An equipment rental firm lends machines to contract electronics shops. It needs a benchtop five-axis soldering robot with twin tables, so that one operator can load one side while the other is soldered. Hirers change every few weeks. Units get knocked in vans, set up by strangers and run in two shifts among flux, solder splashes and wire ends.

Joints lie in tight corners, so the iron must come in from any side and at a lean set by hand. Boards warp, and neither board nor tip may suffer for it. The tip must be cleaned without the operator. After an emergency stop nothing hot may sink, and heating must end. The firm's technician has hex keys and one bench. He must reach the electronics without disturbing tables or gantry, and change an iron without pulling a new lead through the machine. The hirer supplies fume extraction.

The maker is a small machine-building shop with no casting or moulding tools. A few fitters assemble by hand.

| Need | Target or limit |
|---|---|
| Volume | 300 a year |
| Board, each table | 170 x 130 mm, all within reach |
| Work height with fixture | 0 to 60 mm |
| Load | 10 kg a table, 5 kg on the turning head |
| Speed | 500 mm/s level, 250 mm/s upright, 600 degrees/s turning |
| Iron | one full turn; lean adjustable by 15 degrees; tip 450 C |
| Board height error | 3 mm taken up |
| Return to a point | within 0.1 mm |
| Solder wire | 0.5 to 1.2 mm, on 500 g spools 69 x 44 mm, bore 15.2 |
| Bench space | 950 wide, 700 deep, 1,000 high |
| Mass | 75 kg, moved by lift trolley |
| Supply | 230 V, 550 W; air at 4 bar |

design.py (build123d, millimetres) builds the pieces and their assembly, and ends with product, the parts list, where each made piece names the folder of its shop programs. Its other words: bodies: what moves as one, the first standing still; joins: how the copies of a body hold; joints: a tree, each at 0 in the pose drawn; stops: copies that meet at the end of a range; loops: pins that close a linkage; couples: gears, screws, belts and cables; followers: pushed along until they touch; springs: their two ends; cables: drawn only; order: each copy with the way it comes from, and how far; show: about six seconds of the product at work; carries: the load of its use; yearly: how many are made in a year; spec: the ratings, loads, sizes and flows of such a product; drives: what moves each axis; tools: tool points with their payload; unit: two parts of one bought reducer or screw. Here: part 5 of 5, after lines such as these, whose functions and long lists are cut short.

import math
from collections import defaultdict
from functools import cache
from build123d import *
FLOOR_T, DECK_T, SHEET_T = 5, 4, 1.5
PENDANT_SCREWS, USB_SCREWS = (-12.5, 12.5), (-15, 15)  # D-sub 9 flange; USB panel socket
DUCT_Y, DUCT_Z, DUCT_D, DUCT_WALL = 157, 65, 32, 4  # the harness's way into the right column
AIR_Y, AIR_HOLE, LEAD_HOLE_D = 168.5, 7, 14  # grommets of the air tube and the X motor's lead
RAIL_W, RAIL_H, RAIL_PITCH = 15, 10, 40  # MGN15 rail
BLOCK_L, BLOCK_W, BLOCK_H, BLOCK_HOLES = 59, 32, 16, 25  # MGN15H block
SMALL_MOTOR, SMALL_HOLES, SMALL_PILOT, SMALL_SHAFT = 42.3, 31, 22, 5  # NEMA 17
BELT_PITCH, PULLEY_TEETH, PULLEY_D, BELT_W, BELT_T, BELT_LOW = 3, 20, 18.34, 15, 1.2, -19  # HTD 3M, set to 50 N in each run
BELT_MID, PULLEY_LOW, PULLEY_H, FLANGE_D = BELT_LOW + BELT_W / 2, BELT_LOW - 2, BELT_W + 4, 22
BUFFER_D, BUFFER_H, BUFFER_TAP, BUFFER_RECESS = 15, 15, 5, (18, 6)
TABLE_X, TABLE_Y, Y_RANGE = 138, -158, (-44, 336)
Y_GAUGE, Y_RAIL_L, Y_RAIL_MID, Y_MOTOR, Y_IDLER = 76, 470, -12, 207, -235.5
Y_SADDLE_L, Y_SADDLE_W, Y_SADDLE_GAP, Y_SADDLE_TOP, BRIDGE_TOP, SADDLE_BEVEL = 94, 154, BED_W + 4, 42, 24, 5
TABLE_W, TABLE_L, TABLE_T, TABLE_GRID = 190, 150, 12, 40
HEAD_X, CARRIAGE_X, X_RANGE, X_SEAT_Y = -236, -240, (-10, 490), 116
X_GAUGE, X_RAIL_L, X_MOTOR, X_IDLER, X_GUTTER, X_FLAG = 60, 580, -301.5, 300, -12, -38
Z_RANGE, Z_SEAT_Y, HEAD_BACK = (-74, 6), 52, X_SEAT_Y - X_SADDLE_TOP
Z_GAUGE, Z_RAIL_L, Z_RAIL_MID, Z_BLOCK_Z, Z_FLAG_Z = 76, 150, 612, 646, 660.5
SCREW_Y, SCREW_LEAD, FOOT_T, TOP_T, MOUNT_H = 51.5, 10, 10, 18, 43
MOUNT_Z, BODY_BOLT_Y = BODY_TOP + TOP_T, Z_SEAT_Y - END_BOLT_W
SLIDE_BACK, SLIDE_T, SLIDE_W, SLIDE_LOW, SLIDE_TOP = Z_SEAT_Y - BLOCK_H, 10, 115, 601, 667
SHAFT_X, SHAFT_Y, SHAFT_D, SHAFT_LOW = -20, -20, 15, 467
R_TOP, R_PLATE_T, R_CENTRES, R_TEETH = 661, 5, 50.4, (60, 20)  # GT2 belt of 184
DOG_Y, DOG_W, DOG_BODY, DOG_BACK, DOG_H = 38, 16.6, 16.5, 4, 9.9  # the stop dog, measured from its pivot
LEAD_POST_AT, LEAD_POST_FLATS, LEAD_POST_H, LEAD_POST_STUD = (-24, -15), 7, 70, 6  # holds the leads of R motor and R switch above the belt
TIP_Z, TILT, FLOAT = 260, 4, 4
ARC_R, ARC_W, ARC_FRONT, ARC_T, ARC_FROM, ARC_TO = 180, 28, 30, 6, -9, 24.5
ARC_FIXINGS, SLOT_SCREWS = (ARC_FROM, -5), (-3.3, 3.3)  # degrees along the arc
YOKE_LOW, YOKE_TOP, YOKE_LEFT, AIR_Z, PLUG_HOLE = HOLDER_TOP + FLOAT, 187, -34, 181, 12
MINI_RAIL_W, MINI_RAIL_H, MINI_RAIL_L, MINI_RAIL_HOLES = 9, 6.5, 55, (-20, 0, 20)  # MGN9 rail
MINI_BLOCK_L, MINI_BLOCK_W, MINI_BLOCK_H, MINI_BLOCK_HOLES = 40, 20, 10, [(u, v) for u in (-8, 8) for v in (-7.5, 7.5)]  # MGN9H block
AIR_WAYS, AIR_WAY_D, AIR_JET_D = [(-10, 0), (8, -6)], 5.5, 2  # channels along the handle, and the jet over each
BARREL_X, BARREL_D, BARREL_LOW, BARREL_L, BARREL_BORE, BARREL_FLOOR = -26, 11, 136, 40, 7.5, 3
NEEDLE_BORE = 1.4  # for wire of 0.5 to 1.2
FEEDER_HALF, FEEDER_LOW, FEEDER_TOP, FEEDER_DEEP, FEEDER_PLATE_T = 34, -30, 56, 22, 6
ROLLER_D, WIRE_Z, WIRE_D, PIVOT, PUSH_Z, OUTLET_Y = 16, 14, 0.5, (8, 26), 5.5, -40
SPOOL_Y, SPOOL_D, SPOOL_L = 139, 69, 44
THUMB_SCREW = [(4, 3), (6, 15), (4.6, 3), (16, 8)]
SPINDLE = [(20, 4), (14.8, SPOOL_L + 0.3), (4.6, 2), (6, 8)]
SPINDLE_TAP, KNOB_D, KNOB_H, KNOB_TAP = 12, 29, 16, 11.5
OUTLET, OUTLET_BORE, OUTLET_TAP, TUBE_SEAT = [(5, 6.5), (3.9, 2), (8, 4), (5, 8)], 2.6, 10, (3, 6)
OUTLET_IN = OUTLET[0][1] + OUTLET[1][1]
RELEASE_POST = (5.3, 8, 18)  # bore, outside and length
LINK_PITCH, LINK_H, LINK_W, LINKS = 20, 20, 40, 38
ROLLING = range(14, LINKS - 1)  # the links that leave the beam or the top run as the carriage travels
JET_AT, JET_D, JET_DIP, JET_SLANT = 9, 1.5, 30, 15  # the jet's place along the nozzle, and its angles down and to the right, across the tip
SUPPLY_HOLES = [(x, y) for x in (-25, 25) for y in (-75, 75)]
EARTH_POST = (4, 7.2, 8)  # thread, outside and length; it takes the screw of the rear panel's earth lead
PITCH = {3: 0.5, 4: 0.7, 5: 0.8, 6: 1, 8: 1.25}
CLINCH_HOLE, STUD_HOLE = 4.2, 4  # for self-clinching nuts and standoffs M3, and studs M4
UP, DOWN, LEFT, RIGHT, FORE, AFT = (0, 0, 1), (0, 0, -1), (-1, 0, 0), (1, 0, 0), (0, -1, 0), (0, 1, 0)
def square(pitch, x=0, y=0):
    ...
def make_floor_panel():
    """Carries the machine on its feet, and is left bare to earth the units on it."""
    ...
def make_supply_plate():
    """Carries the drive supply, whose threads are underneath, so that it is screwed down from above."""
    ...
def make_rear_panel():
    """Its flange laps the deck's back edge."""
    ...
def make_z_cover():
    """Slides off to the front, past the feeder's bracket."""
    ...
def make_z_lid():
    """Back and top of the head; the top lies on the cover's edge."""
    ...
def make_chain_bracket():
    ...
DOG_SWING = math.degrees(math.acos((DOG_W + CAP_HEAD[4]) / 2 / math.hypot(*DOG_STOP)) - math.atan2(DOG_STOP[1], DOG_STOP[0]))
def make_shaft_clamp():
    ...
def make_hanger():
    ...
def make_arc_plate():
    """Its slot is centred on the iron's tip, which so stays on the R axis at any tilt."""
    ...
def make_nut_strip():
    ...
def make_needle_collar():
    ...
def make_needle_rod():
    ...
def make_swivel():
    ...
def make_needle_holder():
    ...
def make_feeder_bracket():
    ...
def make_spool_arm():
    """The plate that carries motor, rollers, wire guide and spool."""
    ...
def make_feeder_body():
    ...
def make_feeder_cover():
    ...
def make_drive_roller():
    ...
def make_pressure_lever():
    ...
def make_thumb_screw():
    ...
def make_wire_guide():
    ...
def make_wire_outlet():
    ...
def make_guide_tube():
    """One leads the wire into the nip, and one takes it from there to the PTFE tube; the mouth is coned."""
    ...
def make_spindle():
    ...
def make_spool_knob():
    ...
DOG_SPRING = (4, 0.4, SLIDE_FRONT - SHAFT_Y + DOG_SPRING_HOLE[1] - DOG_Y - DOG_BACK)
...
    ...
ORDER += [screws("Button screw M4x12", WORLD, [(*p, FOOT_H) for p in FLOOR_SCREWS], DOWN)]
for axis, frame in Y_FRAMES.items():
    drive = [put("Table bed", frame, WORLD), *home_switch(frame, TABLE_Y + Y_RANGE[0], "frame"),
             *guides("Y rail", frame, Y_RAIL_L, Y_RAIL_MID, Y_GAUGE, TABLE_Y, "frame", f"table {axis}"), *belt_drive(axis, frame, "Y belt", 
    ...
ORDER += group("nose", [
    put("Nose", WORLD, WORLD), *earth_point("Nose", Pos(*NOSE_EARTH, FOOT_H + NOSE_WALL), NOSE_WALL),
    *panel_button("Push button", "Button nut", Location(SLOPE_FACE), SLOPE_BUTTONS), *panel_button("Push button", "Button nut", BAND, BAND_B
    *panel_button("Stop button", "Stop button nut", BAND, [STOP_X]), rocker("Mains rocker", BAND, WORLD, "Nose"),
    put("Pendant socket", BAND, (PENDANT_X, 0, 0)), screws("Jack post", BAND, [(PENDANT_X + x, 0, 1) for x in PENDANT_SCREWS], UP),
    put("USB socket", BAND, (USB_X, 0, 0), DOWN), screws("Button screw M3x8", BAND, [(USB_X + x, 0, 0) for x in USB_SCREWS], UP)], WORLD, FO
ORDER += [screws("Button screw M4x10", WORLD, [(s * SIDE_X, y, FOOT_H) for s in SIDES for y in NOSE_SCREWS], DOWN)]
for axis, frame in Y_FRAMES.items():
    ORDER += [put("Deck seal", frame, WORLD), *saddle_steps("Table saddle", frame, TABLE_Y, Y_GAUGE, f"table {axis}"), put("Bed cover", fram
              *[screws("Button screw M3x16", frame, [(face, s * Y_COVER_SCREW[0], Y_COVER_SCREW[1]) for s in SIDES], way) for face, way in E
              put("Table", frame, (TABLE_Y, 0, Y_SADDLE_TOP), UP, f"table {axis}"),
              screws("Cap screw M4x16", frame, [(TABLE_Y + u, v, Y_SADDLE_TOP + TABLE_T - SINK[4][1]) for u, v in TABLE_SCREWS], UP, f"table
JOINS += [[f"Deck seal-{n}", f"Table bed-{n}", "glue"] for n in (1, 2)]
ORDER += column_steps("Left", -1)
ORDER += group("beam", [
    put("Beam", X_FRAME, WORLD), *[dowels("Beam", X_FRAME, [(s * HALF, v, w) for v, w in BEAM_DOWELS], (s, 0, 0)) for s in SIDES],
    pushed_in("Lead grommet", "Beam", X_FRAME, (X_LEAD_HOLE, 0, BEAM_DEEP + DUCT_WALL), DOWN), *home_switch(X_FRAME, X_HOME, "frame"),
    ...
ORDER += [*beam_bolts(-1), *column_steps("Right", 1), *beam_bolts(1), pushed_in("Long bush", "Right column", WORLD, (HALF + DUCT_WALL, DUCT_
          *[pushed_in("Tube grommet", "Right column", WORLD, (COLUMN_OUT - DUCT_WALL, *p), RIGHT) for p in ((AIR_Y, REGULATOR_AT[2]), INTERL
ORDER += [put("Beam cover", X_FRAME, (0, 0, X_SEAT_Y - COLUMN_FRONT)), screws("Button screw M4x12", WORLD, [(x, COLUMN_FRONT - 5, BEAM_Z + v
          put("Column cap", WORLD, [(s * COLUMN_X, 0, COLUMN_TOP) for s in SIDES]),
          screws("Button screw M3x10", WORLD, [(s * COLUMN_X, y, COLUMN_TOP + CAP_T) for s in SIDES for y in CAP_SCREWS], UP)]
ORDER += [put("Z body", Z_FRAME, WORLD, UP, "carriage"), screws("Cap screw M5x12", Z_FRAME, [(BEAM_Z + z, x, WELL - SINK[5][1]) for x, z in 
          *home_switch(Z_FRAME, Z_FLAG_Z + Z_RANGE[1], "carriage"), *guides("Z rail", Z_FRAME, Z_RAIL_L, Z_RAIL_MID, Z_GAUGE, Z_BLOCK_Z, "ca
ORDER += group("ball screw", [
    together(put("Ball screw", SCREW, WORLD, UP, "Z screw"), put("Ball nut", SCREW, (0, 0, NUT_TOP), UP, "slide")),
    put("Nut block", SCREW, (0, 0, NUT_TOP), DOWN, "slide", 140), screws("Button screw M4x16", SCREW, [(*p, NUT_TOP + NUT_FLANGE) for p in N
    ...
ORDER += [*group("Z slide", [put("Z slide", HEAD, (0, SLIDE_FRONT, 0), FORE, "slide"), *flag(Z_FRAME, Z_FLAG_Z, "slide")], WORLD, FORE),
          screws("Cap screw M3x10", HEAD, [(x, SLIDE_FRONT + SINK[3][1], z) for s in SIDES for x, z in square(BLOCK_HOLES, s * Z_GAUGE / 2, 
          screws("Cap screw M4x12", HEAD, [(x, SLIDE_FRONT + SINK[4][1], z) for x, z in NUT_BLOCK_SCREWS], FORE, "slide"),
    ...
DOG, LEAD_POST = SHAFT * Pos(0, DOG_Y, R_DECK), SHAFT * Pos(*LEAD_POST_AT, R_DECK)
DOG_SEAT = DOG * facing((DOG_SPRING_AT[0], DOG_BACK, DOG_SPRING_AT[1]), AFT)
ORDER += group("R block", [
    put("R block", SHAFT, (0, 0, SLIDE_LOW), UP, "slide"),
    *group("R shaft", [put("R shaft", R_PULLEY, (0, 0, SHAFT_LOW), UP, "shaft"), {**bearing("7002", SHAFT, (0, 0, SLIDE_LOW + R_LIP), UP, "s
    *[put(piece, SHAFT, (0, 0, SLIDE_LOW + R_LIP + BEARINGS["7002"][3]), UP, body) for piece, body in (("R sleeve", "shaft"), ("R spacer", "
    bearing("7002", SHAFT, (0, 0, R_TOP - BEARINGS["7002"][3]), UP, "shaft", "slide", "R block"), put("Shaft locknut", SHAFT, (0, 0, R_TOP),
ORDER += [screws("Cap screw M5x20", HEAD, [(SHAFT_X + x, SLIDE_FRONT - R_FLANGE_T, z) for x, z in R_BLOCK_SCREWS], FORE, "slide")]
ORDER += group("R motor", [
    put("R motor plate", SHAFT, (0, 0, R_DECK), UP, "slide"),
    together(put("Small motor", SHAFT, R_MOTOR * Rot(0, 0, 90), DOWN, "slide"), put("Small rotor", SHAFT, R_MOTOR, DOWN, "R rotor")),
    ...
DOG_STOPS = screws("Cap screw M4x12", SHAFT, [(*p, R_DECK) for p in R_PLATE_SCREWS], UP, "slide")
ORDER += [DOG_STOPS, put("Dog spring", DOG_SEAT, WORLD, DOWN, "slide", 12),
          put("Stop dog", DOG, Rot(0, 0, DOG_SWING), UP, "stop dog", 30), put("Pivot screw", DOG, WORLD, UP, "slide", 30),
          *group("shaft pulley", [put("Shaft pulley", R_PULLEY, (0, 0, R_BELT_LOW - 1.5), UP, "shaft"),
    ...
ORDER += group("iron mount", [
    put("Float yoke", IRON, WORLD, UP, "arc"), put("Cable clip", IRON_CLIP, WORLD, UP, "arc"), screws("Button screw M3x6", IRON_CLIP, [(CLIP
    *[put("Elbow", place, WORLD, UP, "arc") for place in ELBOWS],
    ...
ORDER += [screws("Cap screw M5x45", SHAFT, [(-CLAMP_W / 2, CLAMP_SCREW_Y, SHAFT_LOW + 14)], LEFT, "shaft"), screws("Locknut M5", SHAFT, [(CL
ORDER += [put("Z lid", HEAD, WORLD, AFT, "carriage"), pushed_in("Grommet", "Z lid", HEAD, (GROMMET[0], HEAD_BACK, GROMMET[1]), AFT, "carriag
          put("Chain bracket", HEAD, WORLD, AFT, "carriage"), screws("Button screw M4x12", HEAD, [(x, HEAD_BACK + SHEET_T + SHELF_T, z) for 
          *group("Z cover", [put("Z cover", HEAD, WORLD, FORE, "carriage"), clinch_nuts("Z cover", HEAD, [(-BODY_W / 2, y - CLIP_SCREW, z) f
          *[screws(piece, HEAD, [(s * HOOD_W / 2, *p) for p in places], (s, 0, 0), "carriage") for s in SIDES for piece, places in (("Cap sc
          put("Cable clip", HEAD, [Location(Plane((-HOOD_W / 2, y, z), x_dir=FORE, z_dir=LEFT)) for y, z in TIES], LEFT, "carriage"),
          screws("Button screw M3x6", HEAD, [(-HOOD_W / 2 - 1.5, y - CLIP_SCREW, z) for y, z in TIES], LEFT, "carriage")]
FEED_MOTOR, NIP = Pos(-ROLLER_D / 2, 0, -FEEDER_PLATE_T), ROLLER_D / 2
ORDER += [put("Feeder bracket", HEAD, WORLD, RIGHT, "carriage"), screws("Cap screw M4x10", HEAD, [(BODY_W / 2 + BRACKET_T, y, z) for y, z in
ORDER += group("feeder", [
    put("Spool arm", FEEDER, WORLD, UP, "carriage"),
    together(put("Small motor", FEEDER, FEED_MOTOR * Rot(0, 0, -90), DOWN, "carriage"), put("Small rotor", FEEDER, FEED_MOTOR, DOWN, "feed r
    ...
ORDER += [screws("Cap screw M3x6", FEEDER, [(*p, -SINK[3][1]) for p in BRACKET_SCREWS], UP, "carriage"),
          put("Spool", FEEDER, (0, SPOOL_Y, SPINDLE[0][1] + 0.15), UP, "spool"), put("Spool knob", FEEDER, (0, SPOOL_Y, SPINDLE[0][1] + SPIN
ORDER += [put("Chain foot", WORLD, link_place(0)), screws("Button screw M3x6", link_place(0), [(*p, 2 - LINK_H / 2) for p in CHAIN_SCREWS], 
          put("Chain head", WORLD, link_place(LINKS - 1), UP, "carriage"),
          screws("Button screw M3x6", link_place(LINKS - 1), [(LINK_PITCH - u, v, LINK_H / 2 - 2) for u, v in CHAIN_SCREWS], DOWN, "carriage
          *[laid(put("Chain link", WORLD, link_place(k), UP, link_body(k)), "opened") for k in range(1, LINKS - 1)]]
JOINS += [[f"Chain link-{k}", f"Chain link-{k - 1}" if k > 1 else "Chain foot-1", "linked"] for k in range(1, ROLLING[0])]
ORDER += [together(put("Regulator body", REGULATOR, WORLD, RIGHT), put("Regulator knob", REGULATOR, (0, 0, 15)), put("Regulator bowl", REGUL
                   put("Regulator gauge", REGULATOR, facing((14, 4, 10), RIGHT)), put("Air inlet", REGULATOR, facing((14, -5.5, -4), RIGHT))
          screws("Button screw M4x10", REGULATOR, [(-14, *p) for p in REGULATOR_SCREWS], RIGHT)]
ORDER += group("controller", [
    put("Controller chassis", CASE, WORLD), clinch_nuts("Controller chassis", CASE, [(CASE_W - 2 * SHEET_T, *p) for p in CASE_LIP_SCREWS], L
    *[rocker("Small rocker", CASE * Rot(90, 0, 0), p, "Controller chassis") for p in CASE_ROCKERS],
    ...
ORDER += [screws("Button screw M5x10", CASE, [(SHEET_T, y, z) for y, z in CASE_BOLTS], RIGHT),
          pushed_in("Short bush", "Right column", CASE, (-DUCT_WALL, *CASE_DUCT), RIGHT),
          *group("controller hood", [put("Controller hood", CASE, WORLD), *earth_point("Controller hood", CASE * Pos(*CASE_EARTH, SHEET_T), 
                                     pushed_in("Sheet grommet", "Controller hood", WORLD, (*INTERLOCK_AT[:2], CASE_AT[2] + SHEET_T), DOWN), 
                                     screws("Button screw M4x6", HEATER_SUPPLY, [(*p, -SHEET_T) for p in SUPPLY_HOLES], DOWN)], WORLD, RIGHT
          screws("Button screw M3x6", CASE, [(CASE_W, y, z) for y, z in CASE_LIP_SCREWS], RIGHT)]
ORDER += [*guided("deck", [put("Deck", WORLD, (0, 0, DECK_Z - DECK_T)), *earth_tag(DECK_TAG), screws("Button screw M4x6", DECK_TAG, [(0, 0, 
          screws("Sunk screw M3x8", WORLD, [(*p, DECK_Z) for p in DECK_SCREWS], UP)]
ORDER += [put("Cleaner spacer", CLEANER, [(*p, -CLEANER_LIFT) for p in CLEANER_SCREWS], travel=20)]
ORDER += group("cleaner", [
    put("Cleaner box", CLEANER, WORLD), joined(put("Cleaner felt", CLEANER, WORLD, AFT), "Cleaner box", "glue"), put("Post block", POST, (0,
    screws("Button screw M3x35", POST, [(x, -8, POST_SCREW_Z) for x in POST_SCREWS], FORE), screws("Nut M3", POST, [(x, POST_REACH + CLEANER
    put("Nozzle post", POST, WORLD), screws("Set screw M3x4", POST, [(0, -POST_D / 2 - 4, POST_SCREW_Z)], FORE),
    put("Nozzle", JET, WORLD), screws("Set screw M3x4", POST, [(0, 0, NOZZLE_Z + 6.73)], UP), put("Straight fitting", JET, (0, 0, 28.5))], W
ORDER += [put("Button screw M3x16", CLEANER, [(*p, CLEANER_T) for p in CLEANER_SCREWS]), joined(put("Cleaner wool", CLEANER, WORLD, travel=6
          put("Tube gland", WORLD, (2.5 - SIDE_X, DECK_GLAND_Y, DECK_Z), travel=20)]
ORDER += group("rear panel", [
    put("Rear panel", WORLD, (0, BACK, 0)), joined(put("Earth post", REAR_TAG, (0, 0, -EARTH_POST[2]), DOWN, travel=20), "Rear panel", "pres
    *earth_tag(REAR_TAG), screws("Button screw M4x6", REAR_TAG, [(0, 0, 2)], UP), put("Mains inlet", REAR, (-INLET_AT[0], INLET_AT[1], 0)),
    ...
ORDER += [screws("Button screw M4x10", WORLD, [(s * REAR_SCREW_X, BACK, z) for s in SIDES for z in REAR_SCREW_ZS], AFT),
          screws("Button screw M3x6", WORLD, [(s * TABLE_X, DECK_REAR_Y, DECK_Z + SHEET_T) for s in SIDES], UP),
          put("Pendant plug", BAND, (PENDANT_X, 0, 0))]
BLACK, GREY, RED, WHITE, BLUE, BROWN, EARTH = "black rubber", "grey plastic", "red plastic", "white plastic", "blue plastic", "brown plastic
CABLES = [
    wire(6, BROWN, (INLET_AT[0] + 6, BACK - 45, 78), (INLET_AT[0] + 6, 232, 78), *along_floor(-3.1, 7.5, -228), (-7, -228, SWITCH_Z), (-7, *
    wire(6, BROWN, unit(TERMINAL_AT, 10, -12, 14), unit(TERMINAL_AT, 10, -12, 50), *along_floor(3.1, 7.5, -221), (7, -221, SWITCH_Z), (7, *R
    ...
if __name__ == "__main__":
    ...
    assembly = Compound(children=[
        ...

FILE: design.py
        AT["Iron"][0] * make_iron(),  # Iron-1
        AT["Iron tip"][0] * make_iron_tip(),  # Iron tip-1
        AT["Iron plug"][0] * make_iron_plug(),  # Iron plug-1
        *[at * piece for piece in [set_screw(4, 10)] for at in AT["Set screw M4x10"]],  # Set screw M4x10
        AT["Needle collar"][0] * make_needle_collar(),  # Needle collar-1
        AT["Cap screw M3x20"][0] * cap_screw(3, 20),  # Cap screw M3x20-1
        AT["Needle rod"][0] * make_needle_rod(),  # Needle rod-1
        AT["Swivel"][0] * make_swivel(),  # Swivel-1
        AT["Needle holder"][0] * make_needle_holder(),  # Needle holder-1
        AT["Needle"][0] * make_needle(),  # Needle-1
        AT["Arc plate"][0] * make_arc_plate(),  # Arc plate-1
        *[at * piece for piece in [button_screw(4, 20)] for at in AT["Button screw M4x20"]],  # Button screw M4x20
        AT["Nut strip"][0] * make_nut_strip(),  # Nut strip-1
        AT["Hanger"][0] * make_hanger(),  # Hanger-1
        *[at * piece for piece in [cap_screw(5, 20)] for at in AT["Tilt screw"]],  # Tilt screw
        AT["Shaft clamp"][0] * make_shaft_clamp(),  # Shaft clamp-1
        AT["Cap screw M5x45"][0] * cap_screw(5, 45),  # Cap screw M5x45-1
        AT["Locknut M5"][0] * locknut(5, 8, 4.7, 6.2),  # Locknut M5-1
        AT["Z lid"][0] * make_z_lid(),  # Z lid-1
        AT["Grommet"][0] * grommet(23, 19, SHEET_T),  # Grommet-1
        AT["Chain bracket"][0] * make_chain_bracket(),  # Chain bracket-1
        AT["Z cover"][0] * make_z_cover(),  # Z cover-1
        *[at * piece for piece in [cap_screw(4, 8)] for at in AT["Cap screw M4x8"]],  # Cap screw M4x8
        *[at * piece for piece in [make_clinch_nut()] for at in AT["Clinch nut"]],  # Clinch nut
        *[at * piece for piece in [make_cable_clip()] for at in AT["Cable clip"]],  # Cable clip
        AT["Feeder bracket"][0] * make_feeder_bracket(),  # Feeder bracket-1
        AT["Spool arm"][0] * make_spool_arm(),  # Spool arm-1
        AT["Drive roller"][0] * make_drive_roller(),  # Drive roller-1
        AT["Pressure lever"][0] * make_pressure_lever(),  # Pressure lever-1
        *[at * piece for piece in [make_pivot_screw()] for at in AT["Pivot screw"]],  # Pivot screw
        AT["Bearing 625 inner"][0] * inner_ring("625"),  # Bearing 625 inner-1
        AT["Bearing 625 outer"][0] * outer_ring("625"),  # Bearing 625 outer-1
        AT["Release post"][0] * ring(*RELEASE_POST),  # Release post-1
        AT["Lever spring"][0] * make_lever_spring(),  # Lever spring-1
        AT["Feeder body"][0] * make_feeder_body(),  # Feeder body-1
        AT["Wire guide"][0] * make_wire_guide(),  # Wire guide-1
        AT["Thumb screw"][0] * make_thumb_screw(),  # Thumb screw-1
        AT["Wire outlet"][0] * make_wire_outlet(),  # Wire outlet-1
        *[at * piece for piece in [make_guide_tube()] for at in AT["Guide tube"]],  # Guide tube
        AT["Wire sensor"][0] * make_wire_sensor(),  # Wire sensor-1
        AT["Feeder cover"][0] * make_feeder_cover(),  # Feeder cover-1
        *[at * piece for piece in [hex_screw(3, 6, 5.5, 2)] for at in AT["Hex screw M3x6"]],  # Hex screw M3x6
        AT["Spindle"][0] * make_spindle(),  # Spindle-1
        AT["Spool"][0] * make_spool(),  # Spool-1
        AT["Spool knob"][0] * make_spool_knob(),  # Spool knob-1
        AT["Chain foot"][0] * chain_link(fork=False),  # Chain foot-1
        AT["Chain head"][0] * chain_link(tongue=False),  # Chain head-1
        *[at * piece for piece in [chain_link()] for at in AT["Chain link"]],  # Chain link
        AT["Regulator body"][0] * make_regulator_body(),  # Regulator body-1
        AT["Regulator knob"][0] * make_regulator_knob(),  # Regulator knob-1
        AT["Regulator bowl"][0] * make_regulator_bowl(),  # Regulator bowl-1
        AT["Regulator gauge"][0] * make_regulator_gauge(),  # Regulator gauge-1
        AT["Air inlet"][0] * make_air_inlet(),  # Air inlet-1
        AT["Controller chassis"][0] * make_controller_chassis(),  # Controller chassis-1
        *[at * piece for piece in [rocker_frame(15, 21, 12.8, 19, SHEET_T)] for at in AT["Small rocker"]],  # Small rocker
        *[at * piece for piece in [paddle(10, 16)] for at in AT["Small rocker paddle"]],  # Small rocker paddle
        AT["Board carrier"][0] * make_board_carrier(),  # Board carrier-1
        *[at * piece for piece in [ring(3, CLINCH_HOLE, 20)] for at in AT["Long standoff"]],  # Long standoff
        AT["Heater board"][0] * make_heater_board(),  # Heater board-1
        AT["Display"][0] * make_display(),  # Display-1
        *[at * piece for piece in [make_key()] for at in AT["Key"]],  # Key
        *[at * piece for piece in [button_screw(5, 10)] for at in AT["Button screw M5x10"]],  # Button screw M5x10
        AT["Short bush"][0] * grommet(DUCT_D, 28, SHEET_T + DUCT_WALL),  # Short bush-1
        AT["Controller hood"][0] * make_controller_hood(),  # Controller hood-1
        AT["Sheet grommet"][0] * grommet(AIR_HOLE, 4.2, SHEET_T),  # Sheet grommet-1
        AT["Heater supply"][0] * make_supply(),  # Heater supply-1
        *[at * piece for piece in [button_screw(4, 6)] for at in AT["Button screw M4x6"]],  # Button screw M4x6
        AT["Floor panel"][0] * make_floor_panel(),  # Floor panel-1
        AT["Supply plate"][0] * make_supply_plate(),  # Supply plate-1
        *[at * piece for piece in [sunk_screw(4, 8)] for at in AT["Sunk screw M4x8"]],  # Sunk screw M4x8
        *[at * piece for piece in [ring(3, CLINCH_HOLE, 12)] for at in AT["Standoff"]],  # Standoff
        AT["Motion board"][0] * make_motion_board(),  # Motion board-1
        AT["Drive supply"][0] * make_supply(),  # Drive supply-1
        *[at * piece for piece in [make_driver()] for at in AT["Driver"]],  # Driver
        AT["Relay"][0] * make_relay(),  # Relay-1
        *[at * piece for piece in [make_valve()] for at in AT["Valve"]],  # Valve
        AT["Terminal block"][0] * make_terminal_block(),  # Terminal block-1
        *[at * piece for piece in [make_foot()] for at in AT["Foot"]],  # Foot
        *[at * piece for piece in [nut(8, 13, 6.8)] for at in AT["Nut M8"]],  # Nut M8
        AT["Rear panel"][0] * make_rear_panel(),  # Rear panel-1
        AT["Mains inlet"][0] * make_inlet(),  # Mains inlet-1
        AT["Fan"][0] * make_fan(),  # Fan-1
        *[at * piece for piece in [button_screw(4, 25)] for at in AT["Button screw M4x25"]],  # Button screw M4x25
        *[at * piece for piece in [locknut(4, 7, 3.2, 5)] for at in AT["Locknut M4"]],  # Locknut M4
        AT["Pendant plug"][0] * make_pendant_plug(),  # Pendant plug-1
    ])


# ================================================================ The product
EXTRUDED, PLATE, ALLOY_SHEET, STEEL_SHEET, STAINLESS = "aluminium 6063-T6", "aluminium 6061-T6", "aluminium 5052-H32", "steel DC01", "stainless steel 303"
ANODISED, SILVER, ZINC = "aluminium", "#b4b6bb paint", "zinc steel"
GUIDE, CHAIN, BALL_SCREW, IRON_UNIT = "linear guide MGN15H", "drag chain 16 x 32, pitch 20, with end pieces", "ball screw SFU1210 with nut, ends machined", "soldering iron 24 V 150 W with thermocouple, tip and keyed 5-pin plug"
AXIS_MOTOR, Z_STEPPER, SMALL_STEPPER = "stepper motor 57 x 76, 2 N m, 24 V 3 A", "stepper motor 57 x 56, 1.2 N m, 24 V 3 A, with power-off brake 1 N m", "stepper motor 42 x 40, 0.42 N m, 24 V 1.7 A"
FLOAT_GUIDE, IDLER_UNIT, R_BEARING = "linear guide MGN9H, light preload", "toothed idler HTD 3M, 20 teeth, on two ball bearings, bore 5", "sealed angular-contact ball bearing 7002, of a matched pair with light preload"
FILTER, MAINS_SWITCH, SMALL_SWITCH = "air filter-regulator AW10 with gauge", "lit rocker switch KCD4 250 V 16 A", "rocker switch KCD1 250 V 6 A"


def made(material, finish, *names):
    return {name: {"folder": name.lower().replace(" ", "_"), "material": material, "finish": finish} for name in names}


def bought(what, material, finish, grams, *threads):
    return {"bought": what, "material": material, "finish": finish, "grams": grams, **({"threads": list(threads)} if threads else {})}


def thread(male, d, start, way, length, pitch=None):
    return {"male": male, "d": d, "pitch": pitch or PITCH[d], "from": list(Vector(*start)), "to": list(Vector(*start) + Vector(*way) * length)}


PIECES = {
    **made(EXTRUDED, ANODISED, "Left side", "Right side", "Nose", "Table bed", "Bed cover", "Table saddle", "Left column", "Right column", "Beam", "Beam cover", "Carriage", "Z body"),
    **made(PLATE, ANODISED, "Cross bar", "Cheek", "Belt block", "Tension block", "End plate", "Stop plate", "Table", "Z foot", "Z bearing plate", "Z motor mount", "Z slide", "Nut block", "R block", "Shaft clamp", "Hanger",
           "Arc plate", "Float yoke", "Float plate", "Iron holder", "Needle collar", "Swivel", "Spool arm", "Feeder body", "Pressure lever", "Wire guide", "Spindle", "Spool knob", "Post block"),
    **made(ALLOY_SHEET, ANODISED, "Deck", "Column cap", "R motor plate", "Feeder cover"), **made(ALLOY_SHEET, "aluminium", "Floor panel", "Supply plate"),
    **made(STEEL_SHEET, SILVER, "Z cover", "Z lid", "Chain bracket", "Rear panel"), **made(STEEL_SHEET, "#a3a6ad paint", "Controller chassis", "Controller hood"),
    **made("mild steel S235", "black paint", "Feeder bracket"), **made(STEEL_SHEET, ZINC, "Flag", "Board carrier"),
    **made("mild steel S235", ZINC, "Belt plate", "Stop dog", "Nut strip"), **made("free-cutting steel 11SMnPb30", "steel", "R spacer", "R sleeve"),
    **made("stainless steel 304", "stainless steel", "Cleaner box", "Guide tube"),
    **made(STAINLESS, "stainless steel", "Spring barrel", "Needle holder", "Thumb screw"),
    **made("stainless steel 420", "stainless steel", "R shaft", "Needle rod", "Nozzle post", "Nozzle"),  # from bar bought quenched and tempered, QT800
    **made("tool steel O1", "blackened steel", "Drive roller"), **made("brass C360", "brass", "Wire outlet"),
    **made("spring steel", "steel", "Dog spring", "Float spring", "Lever spring"), **made("FR4", "green plastic", "Motion board", "Heater board"),
    **{name: {"bought": f"{STANDARDS[name.rpartition(' ')[0]]} {name.rpartition(' ')[2]}", "finish": ZINC} for name in AT if name.rpartition(" ")[0] in STANDARDS and name[-1].isdigit()},
    **{f"Bearing {size} {side}": {"bought": f"BEARING {size}"} for size in ("608", "625") for side in ("inner", "outer")},
    "Bearing 7002 inner": bought(R_BEARING, "bearing steel 100Cr6", "steel", 10), "Bearing 7002 outer": bought(R_BEARING, "bearing steel 100Cr6", "steel", 21),
    "Dowel": {"bought": "ISO2338 6x20"}, "Stop pin": {"bought": "ISO2338 3x14"}, "Clinch nut": {"bought": "CLINCH M3"}, "Bump pad": {"bought": "FOOT 20x6"}, "Float screw": {"bought": "ISO4762 M4x35"},
    "Tilt screw": {"bought": "ISO4762 M5x20"}, "Earth stud": {"bought": "STUD M4x16"}, "Standoff": {"bought": "STANDOFF M3x12"}, "Long standoff": {"bought": "STANDOFF M3x20"},
    "Float rail": bought(FLOAT_GUIDE, "steel", "steel", 21), "Float block": bought(FLOAT_GUIDE, "steel", "steel", 26, *[thread(False, 3, (*p, MINI_BLOCK_H), DOWN, 3.5) for p in MINI_BLOCK_HOLES]),
    "Idler": bought(IDLER_UNIT, "aluminium", ANODISED, 12), "Idler hub": bought(IDLER_UNIT, "steel", "steel", 4),
    "X rail": bought(GUIDE, "steel", "steel", 600), "Y rail": bought(GUIDE, "steel", "steel", 500), "Z rail": bought(GUIDE, "steel", "steel", 160),
    "Rail block": bought(GUIDE, "steel", "steel", 92, *[thread(False, 3, (*p, BLOCK_H), DOWN, 4.5) for p in square(BLOCK_HOLES)]),
    "Axis motor": bought(AXIS_MOTOR, "steel", "black paint", 1075), "Axis rotor": bought(AXIS_MOTOR, "steel", "steel", 25),
    "Z motor": bought(Z_STEPPER, "steel", "black paint", 1075), "Z rotor": bought(Z_STEPPER, "steel", "steel", 25),

    "Small motor": bought(SMALL_STEPPER, "steel", "black paint", 272, *[thread(False, 3, p, DOWN, 4.5) for p in square(SMALL_HOLES)]), "Small rotor": bought(SMALL_STEPPER, "steel", "steel", 8),
    "Axis pulley": bought("timing pulley HTD 3M, 20 teeth", "aluminium", ANODISED, 11, thread(False, 4, (0, -8, PULLEY_H / 2), AFT, 4), thread(False, 4, (8, 0, PULLEY_H / 2), LEFT, 4)),
    "Shaft pulley": bought("timing pulley GT2, 60 teeth, with a reamed pin hole", "aluminium", ANODISED, 40, thread(False, 4, (0, -11, -4), AFT, 6)),
    "Motor pulley": bought("timing pulley GT2, 20 teeth", "aluminium", ANODISED, 7, thread(False, 3, (0, -8, -4), AFT, 5.5)),
    "X belt": bought("timing belt HTD 1263-3M-15", "rubber CR", BLACK, 50), "Y belt": bought("timing belt HTD 945-3M-15", "rubber CR", BLACK, 37), "R belt": bought("timing belt 184-2GT-9", "rubber CR", BLACK, 3),
    "Ball screw": bought(BALL_SCREW, "steel", "steel", 170, thread(True, 8, (0, 0, MOUNT_Z + 6), DOWN, 8, 1)), "Ball nut": bought(BALL_SCREW, "steel", "steel", 130),
    "Coupling": bought("clamp coupling 25 x 30, bores 6.35 and 8", "aluminium", ANODISED, 30),
    "Screw locknut": bought("self-locking shaft nut M8x1", "steel", "blackened steel", 3, thread(False, 8, (0, 0, 0), UP, 4, 1)),
    "Shaft locknut": bought("self-locking shaft nut M15x1", "steel", "blackened steel", 7, thread(False, 15, (0, 0, 0), UP, 5, 1)),
    "Buffer": bought("rubber buffer 15 x 15, 70 Shore A, with M4 insert", "rubber", BLACK, 5, thread(False, 4, (0, 0, 0), UP, BUFFER_TAP)),
    "Deck seal": bought("self-adhesive closed-cell foam tape 6 x 5", "foam", BLACK, 4),
    "Cleaner felt": bought("self-adhesive flameproof filter felt, 4 thick", "felt", BLACK, 3), "Cleaner wool": bought("pad of brass wool for soldering tips", "brass", "#4a4436 paint", 35),
    "Cleaner spacer": bought("spacer 10 x 3.2 x 8", "PA6", "black plastic", 0.4), "Release post": bought("spacer 8 x 5.3 x 18", "stainless steel", "stainless steel", 4),
    "Foot": bought("rubber machine foot 50 x 25 with M8 stud", "rubber", BLACK, 75, thread(True, 8, (0, 0, 0), UP, 15)),
    "Home switch": bought("inductive proximity switch 24 V, flat", "PBT-GF30", "orange plastic", 8),
    **{name: bought(CHAIN, "PA6-GF30", "black plastic", 6) for name in ("Chain foot", "Chain link", "Chain head")},
    "Iron": bought(IRON_UNIT, "stainless steel", "stainless steel", 95), "Iron tip": bought(IRON_UNIT, "copper", "blackened steel", 10),
    "Needle": bought(f"solder wire needle, bore {NEEDLE_BORE}", "stainless steel", "stainless steel", 5), "Iron plug": bought(IRON_UNIT, "PBT-GF30", "black plastic", 6),
    "Pivot screw": bought("shoulder screw 4 x 10, M3", "stainless steel", "stainless steel", 2, thread(True, 3, (0, 0, 0), DOWN, 5)),
    "Spool": bought("spool of solder wire 0.5, 500 g", "PS", "#dcecf6 plastic", 525), "Wire sensor": bought("wire run-out and jam sensor 24 V", "aluminium", ANODISED, 30),
    "Elbow": bought("push-in elbow M5 for 4 mm tube, with throttle", "brass", "nickel", 8, thread(True, 5, (0, 0, 0), DOWN, 4)),
    "Straight fitting": bought("push-in fitting M5 for 4 mm tube", "brass", "nickel", 6, thread(True, 5, (0, 0, 0), DOWN, 4)),
    "Tube gland": bought("bored-through fitting M8 for 4 mm tube", "brass", "nickel", 7, thread(True, 8, (0, 0, 0), DOWN, 9)),
    "Long bush": bought("rubber sleeve grommet 32 x 28, 29 long", "rubber", BLACK, 8), "Short bush": bought("rubber grommet 32 x 28", "rubber", BLACK, 3),
    "Lead grommet": bought("rubber grommet 14 x 10", "rubber", BLACK, 1), "Tube grommet": bought("rubber grommet 7 x 4", "rubber", BLACK, 0.4),
    "Sheet grommet": bought("rubber grommet 7 x 4, for 1.5 sheet", "rubber", BLACK, 0.3),
    "Toothed washer": bought("toothed lock washer M4, DIN 6798 A", "spring steel", ZINC, 0.15),
    "Toothed washer M6": bought("toothed lock washer M6, DIN 6798 A", "spring steel", ZINC, 0.35), "Toothed washer M8": bought("toothed lock washer M8, DIN 6798 A", "spring steel", ZINC, 0.8),
    "Cable clip": bought("nylon P-clip 15", "PA6", WHITE, 1), "Grommet": bought("rubber grommet 23 x 19", "rubber", BLACK, 2),
    "Lead post": bought("hexagon spacer with stud M4, 70 long", "steel", ZINC, 23, thread(True, 4, (0, 0, 0), DOWN, LEAD_POST_STUD)), "Cable tie": bought("nylon cable tie 3.6", "PA6", WHITE, 0.3),
    "Regulator body": bought(FILTER, "zinc", "#6f6650 paint", 60), "Regulator knob": bought(FILTER, "acetal (POM)", "black plastic", 15), "Regulator bowl": bought(FILTER, "PC", "#dfe3e6 plastic", 15),
    "Regulator gauge": bought(FILTER, "steel", "black paint", 25), "Air inlet": bought(FILTER, "brass", "nickel", 8),
    "Valve": bought("solenoid air valve 24 V 3 W on a stacking sub-base with a through supply", "aluminium", ANODISED, 150),
    "Push button": bought("short metal push button 19 mm, 24 V", "stainless steel", "chrome", 14, thread(True, 19, (0, 0, 0), DOWN, 11, 1)),
    "Button nut": bought("panel nut M19x1", "brass", "nickel", 3, thread(False, 19, (0, 0, 0), UP, 3, 1)),
    "Stop button": bought("latching emergency stop button 16 mm, two break contacts", "PC", RED, 25, thread(True, 16, (0, 0, 0), DOWN, 11, 1)),
    "Stop button nut": bought("panel nut M16x1", "brass", "nickel", 3, thread(False, 16, (0, 0, 0), UP, 3, 1)),
    "Mains rocker": bought(MAINS_SWITCH, "PA6", "black plastic", 12), "Mains rocker paddle": bought(MAINS_SWITCH, "PC", RED, 2),
    "Small rocker": bought(SMALL_SWITCH, "PA6", "black plastic", 4), "Small rocker paddle": bought(SMALL_SWITCH, "PA6", "black plastic", 1),
    "Pendant socket": bought("D-sub 9 panel socket", "steel", "nickel", 8), "Jack post": bought("D-sub jack post M3", "brass", "nickel", 1, thread(True, 3, (0, 0, 0), DOWN, 5), thread(False, 3, (0, 0, 5), DOWN, 4.2)),
    "Pendant plug": bought("D-sub 9 plug of the teach pendant", "PVC", "black plastic", 25, *[thread(True, 3, (x, 0, 6), DOWN, 3.2) for x in PENDANT_SCREWS]),
    "USB socket": bought("USB A panel socket", "PVC", "black plastic", 12, *[thread(False, 3, (x, 0, -3), DOWN, 6) for x in USB_SCREWS]),
    "Mains inlet": bought("IEC C14 inlet 250 V with 4 A fuse and filter", "PA6", "black plastic", 60), "Fan": bought("fan 60 x 15, 24 V 2 W", "PBT-GF30", "black plastic", 40),
    "Drive supply": bought("enclosed power supply 230 V to 24 V 350 W", "aluminium", ANODISED, 760, *[thread(False, 4, p, UP, 6) for p in SUPPLY_HOLES]),
    "Heater supply": bought("enclosed power supply 230 V to 24 V 200 W", "aluminium", ANODISED, 660, *[thread(False, 4, p, UP, 6) for p in SUPPLY_HOLES]),
    "Driver": bought("stepper driver DM542, 24 V 4.2 A, with coding pins for its plugs", "aluminium", "black paint", 280), "Relay": bought("stop relay 24 V, three 16 A contacts, on its socket", "PC", GREY, 90),
    "Terminal block": bought("covered mains terminal block 250 V 16 A", "PA6", WHITE, 30), "Earth lug": bought("earth tag M4", "brass", "brass", 2),
    "Earth post": bought("self-clinching standoff M4, 8 long", "steel", ZINC, 1.8, thread(False, 4, (0, 0, EARTH_POST[2]), DOWN, EARTH_POST[2])),
    "Display": bought("LED display, three digits of 14.2", "PC", "#2a0f12 plastic", 6), "Key": bought("tactile switch 6 x 6 with cap", "PA6", "black plastic", 0.5),
}
# Threads where a made piece takes a nut or screws into another
for name, planned in {
    "R shaft": [thread(True, SHAFT_D, (0, 0, R_TOP + 6 - SHAFT_LOW), DOWN, 8, 1)], "Spool knob": [thread(False, 6, (0, 0, 0), UP, KNOB_TAP)],
    "Spindle": [thread(True, 6, (0, 0, sum(length for _, length in SPINDLE)), DOWN, SPINDLE[-1][1])],
    "Thumb screw": [thread(True, 6, (0, 0, 0), UP, THUMB_SCREW[1][1])], "Wire outlet": [thread(True, 5, (0, 0, -OUTLET_IN), UP, OUTLET[0][1])],
    "Feeder body": [thread(False, 5, (0, OUTLET_Y, WIRE_Z), AFT, OUTLET_TAP), thread(False, 6, (FEEDER_HALF - 1, 0, PUSH_Z), LEFT, 8)],
}.items():
    PIECES[name]["threads"] = planned


def joint(name, kind, on, moves, frame, at, axis=UP, **more):
    return {"name": name, "type": kind, "on": on, "moves": moves, "at": point(frame, *at), "axis": direction(frame, axis), **more}


# Frame, moving body, and the places of motor and idler
BELT_AXES = {"Y1": (Y_FRAMES["Y1"], "table Y1", Y_MOTOR, Y_IDLER), "Y2": (Y_FRAMES["Y2"], "table Y2", Y_MOTOR, Y_IDLER), "X": (X_FRAME, "carriage", X_MOTOR, X_IDLER)}
BELTS = {"Y1": "Y belt-1", "Y2": "Y belt-2", "X": "X belt-1"}
TILT_RANGE = ARC_TO - TILT - SLOT_SCREWS[1]


def traverse(start, end, seconds, **others):
    """The carriage's run, with the chain rolling link by link; other axes go from (start, end) meanwhile."""
    count = math.ceil(3 * abs(end - start) / LINK_PITCH)
    moves = []
    for n in range(1, count + 1):
        at = {name: a + (b - a) * n / count for name, (a, b) in {"X": (start, end), **others}.items()}
        moves.append({"move": {**at, **{f"chain {k}": link_bend(k, at["X"]) - link_bend(k) for k in ROLLING}}, "seconds": seconds / count, "steady": True})
    return moves


product = {
    "name": "Benchtop five-axis soldering robot with twin tables",
    "yearly": 300,
    "pieces": PIECES,
    "bodies": dict(BODIES),
    "joins": JOINS,
    # The ranges of X, Y, Z and R are the controller's limits; the slides meet rubber buffers 1 to 2 mm beyond them, and R its stop dog.
    "joints": [
        joint("X", "slide", "frame", "carriage", X_FRAME, (CARRIAGE_X, 0, RAIL_H), RIGHT, range=X_RANGE),
        *[joint(axis, "slide", "frame", f"table {axis}", frame, (TABLE_Y, 0, RAIL_H), RIGHT, range=Y_RANGE) for axis, frame in Y_FRAMES.items()],
        joint("Z", "slide", "carriage", "slide", Z_FRAME, (Z_BLOCK_Z, 0, RAIL_H), RIGHT, range=Z_RANGE),
        joint("R", "hinge", "slide", "shaft", SHAFT, (0, 0, SLIDE_LOW), range=(-180, 180)),
        joint("feed", "hinge", "carriage", "feed roller", FEEDER, (-NIP, 0, 0), DOWN),
        joint("tilt", "hinge", "shaft", "arc", TIP, (0, ARC_FRONT, 0), FORE, range=(0, TILT_RANGE), holds_by=["Nut strip-1", "Arc plate-1"]),
        joint("float", "slide", "arc", "iron", FLOAT_FRAME, (0, 0, MINI_RAIL_H), RIGHT, range=(0, FLOAT)),
        joint("stop dog", "hinge", "slide", "stop dog", DOG, (0, 0, DOG_H / 2), DOWN, range=(0, 2 * DOG_SWING)),
        *[joint(f"{axis} {wheel}", "hinge", "frame", f"{axis} {wheel}", frame, (u, 0, 0)) for axis, (frame, _, *ends) in BELT_AXES.items() for wheel, u in zip(("rotor", "idler"), ends)],
        joint("Z screw", "hinge", "carriage", "Z screw", SCREW, (0, 0, MOUNT_Z)),
        joint("R rotor", "hinge", "slide", "R rotor", SHAFT, (R_CENTRES, 0, R_TOP)),
        joint("lever", "hinge", "carriage", "lever", FEEDER, (*PIVOT, 5), range=(0, 4)),  # as far as threading a wire lifts it; only its spring closing up would stop it
        joint("pinch roller", "hinge", "lever", "pinch roller", FEEDER, (NIP, 0, WIRE_Z)),
        joint("spool", "hinge", "carriage", "spool", FEEDER, (0, SPOOL_Y, 25)),
        *[joint(f"chain {k}", "hinge", link_body(k - 1), link_body(k), link_place(k), (0, 0, 0), FORE, range=(-link_bend(k), 30 - link_bend(k)), limp=True) for k in ROLLING],
    ],
    "stops": [{"joint": "float", "at": 0, "between": ["Float screw-1", "Spring barrel-1"]}, {"joint": "float", "at": FLOAT, "between": ["Iron holder-1", "Float yoke-1"]},
              {"joint": "tilt", "at": 0, "between": ["Arc plate-1", "Tilt screw-1"]}, {"joint": "tilt", "at": TILT_RANGE, "between": ["Arc plate-1", "Tilt screw-2"]},
              *[{"joint": "stop dog", "at": at, "between": ["Stop dog-1", screw]} for at, screw in zip((2 * DOG_SWING, 0), DOG_STOPS["put"])]],
    "followers": [{"joint": "stop dog", "between": ["Stop dog-1", "Stop pin-1"], "toward": -1}],
    "loops": [{"between": [link_body(ROLLING[-1]), "carriage"], "at": point(link_place(LINKS - 1), 0, 0, 0), "axis": AFT}],
    "couples": [
        *[couple for n, axis in enumerate(BELT_AXES, 1) for couple in (
            {"follows": f"{axis} rotor", "drive": axis, "ratio": -360 / (PULLEY_TEETH * BELT_PITCH), "between": [f"Axis pulley-{n}", f"Belt block-{n}"], "belt": BELTS[axis]},
            {"follows": f"{axis} idler", "drive": f"{axis} rotor", "between": [f"Idler-{n}", f"Axis pulley-{n}"], "belt": BELTS[axis]})],
        {"follows": "Z screw", "drive": "Z", "ratio": -360 / SCREW_LEAD, "between": ["Ball screw-1", "Ball nut-1"], "unit": True},
        {"follows": "R rotor", "drive": "R", "ratio": R_TEETH[0] / R_TEETH[1], "between": ["Motor pulley-1", "Shaft pulley-1"], "belt": "R belt-1"},
        {"follows": "pinch roller", "drive": "feed", "between": ["Bearing 625 outer-1", "Drive roller-1"], "friction": True},  # drawn 0.2 apart; at work the wire runs between them
    ],
    "springs": [
        {"copy": "Dog spring-1", "from": ["stop dog", point(DOG_SEAT, 0, 0, 0)], "to": ["slide", point(DOG_SEAT, 0, 0, DOG_SPRING[2])]},
        {"copy": "Float spring-1", "from": ["iron", point(IRON, BARREL_X, 0, BARREL_LOW + BARREL_FLOOR + 4)], "to": ["arc", point(IRON, BARREL_X, 0, BARREL_LOW + BARREL_L)]},
        {"copy": "Lever spring-1", "from": ["lever", point(FEEDER, NIP + 5, 0, PUSH_Z)], "to": ["carriage", point(FEEDER, NIP + 5 + LEVER_SPRING[2], 0, PUSH_Z)]},
    ],
    # Peak: the motor's holding torque through its gearing. Rated: what it still gives at the axis's top speed.
    "drives": [
        *[{"joint": axis, "by": [f"Axis motor-{n}", f"Axis rotor-{n}"], "rated": 90, "peak": 200, "speed": 500} for n, axis in enumerate(BELT_AXES, 1)],
        {"joint": "Z", "by": ["Z motor-1", "Z rotor-1"], "rated": 140, "peak": 670, "speed": 250, "brake": True},
        {"joint": "R", "by": ["Small motor-1", "Small rotor-1"], "rated": 0.9, "peak": 1.2, "speed": 600},
        {"joint": "feed", "by": ["Small motor-2", "Small rotor-2"], "rated": 0.33, "peak": 0.42, "speed": 380},
    ],
    "tools": [{"on": "Iron tip-1", "at": point(TIP, 0, 0, 0), "payload_kg": 5},
              *[{"on": f"Table-{n}", "at": point(frame, TABLE_Y, 0, Y_SADDLE_TOP + TABLE_T), "payload_kg": 10} for n, frame in enumerate(Y_FRAMES.values(), 1)]],
    "carries": [{"on": ["Table-1"], "newtons": 100}, {"on": ["Table-2"], "newtons": 100}],
    "cables": CABLES,
    "order": ORDER,
    "show": [
        *traverse(0, 100, 0.7, Y1=(0, 150)), {"move": {"Z": -68}, "seconds": 0.5}, {"move": {"feed": 180}, "seconds": 0.4}, {"move": {"Z": -35, "R": 90}, "seconds": 0.4},
        *traverse(100, 140, 0.3, Y1=(150, 195)), {"move": {"Z": -68}, "seconds": 0.3}, {"move": {"feed": 360}, "seconds": 0.4}, {"move": {"Z": 0}, "seconds": 0.4},
        *traverse(140, 400, 1.2, Y1=(195, 0), Y2=(0, 200), R=(90, -90)), {"move": {"Z": -68}, "seconds": 0.5}, {"move": {"Y2": 100, "feed": 720}, "seconds": 1}, {"move": {"Z": 0}, "seconds": 0.4},
        *traverse(400, -9, 1.4, Y2=(100, 0)), {"move": {"Z": -73}, "seconds": 0.5}, {"move": {"Z": 0}, "seconds": 0.5}, *traverse(-9, 0, 0.3, R=(-90, 0)),
    ],
    "spec": {"grams": 66000, "size": [835, 600, 880], "volts": 230, "watts": 550, "hot": {"Iron tip-1": 450},
             "flows": [{"of": "air", "bar": 4, "in": point(JET, 0, 0, 43), "out": point(JET * Pos(0, 0, JET_AT), *(JET_WAY * 3.8)), "bore": 1.2},
                       *[{"of": "air", "bar": 4, "in": point(elbow, 14, 0, 8.5), "out": point(IRON, *jet, YOKE_LOW + 1), "bore": 1.5} for elbow, jet in zip(ELBOWS, AIR_WAYS)]]},
}
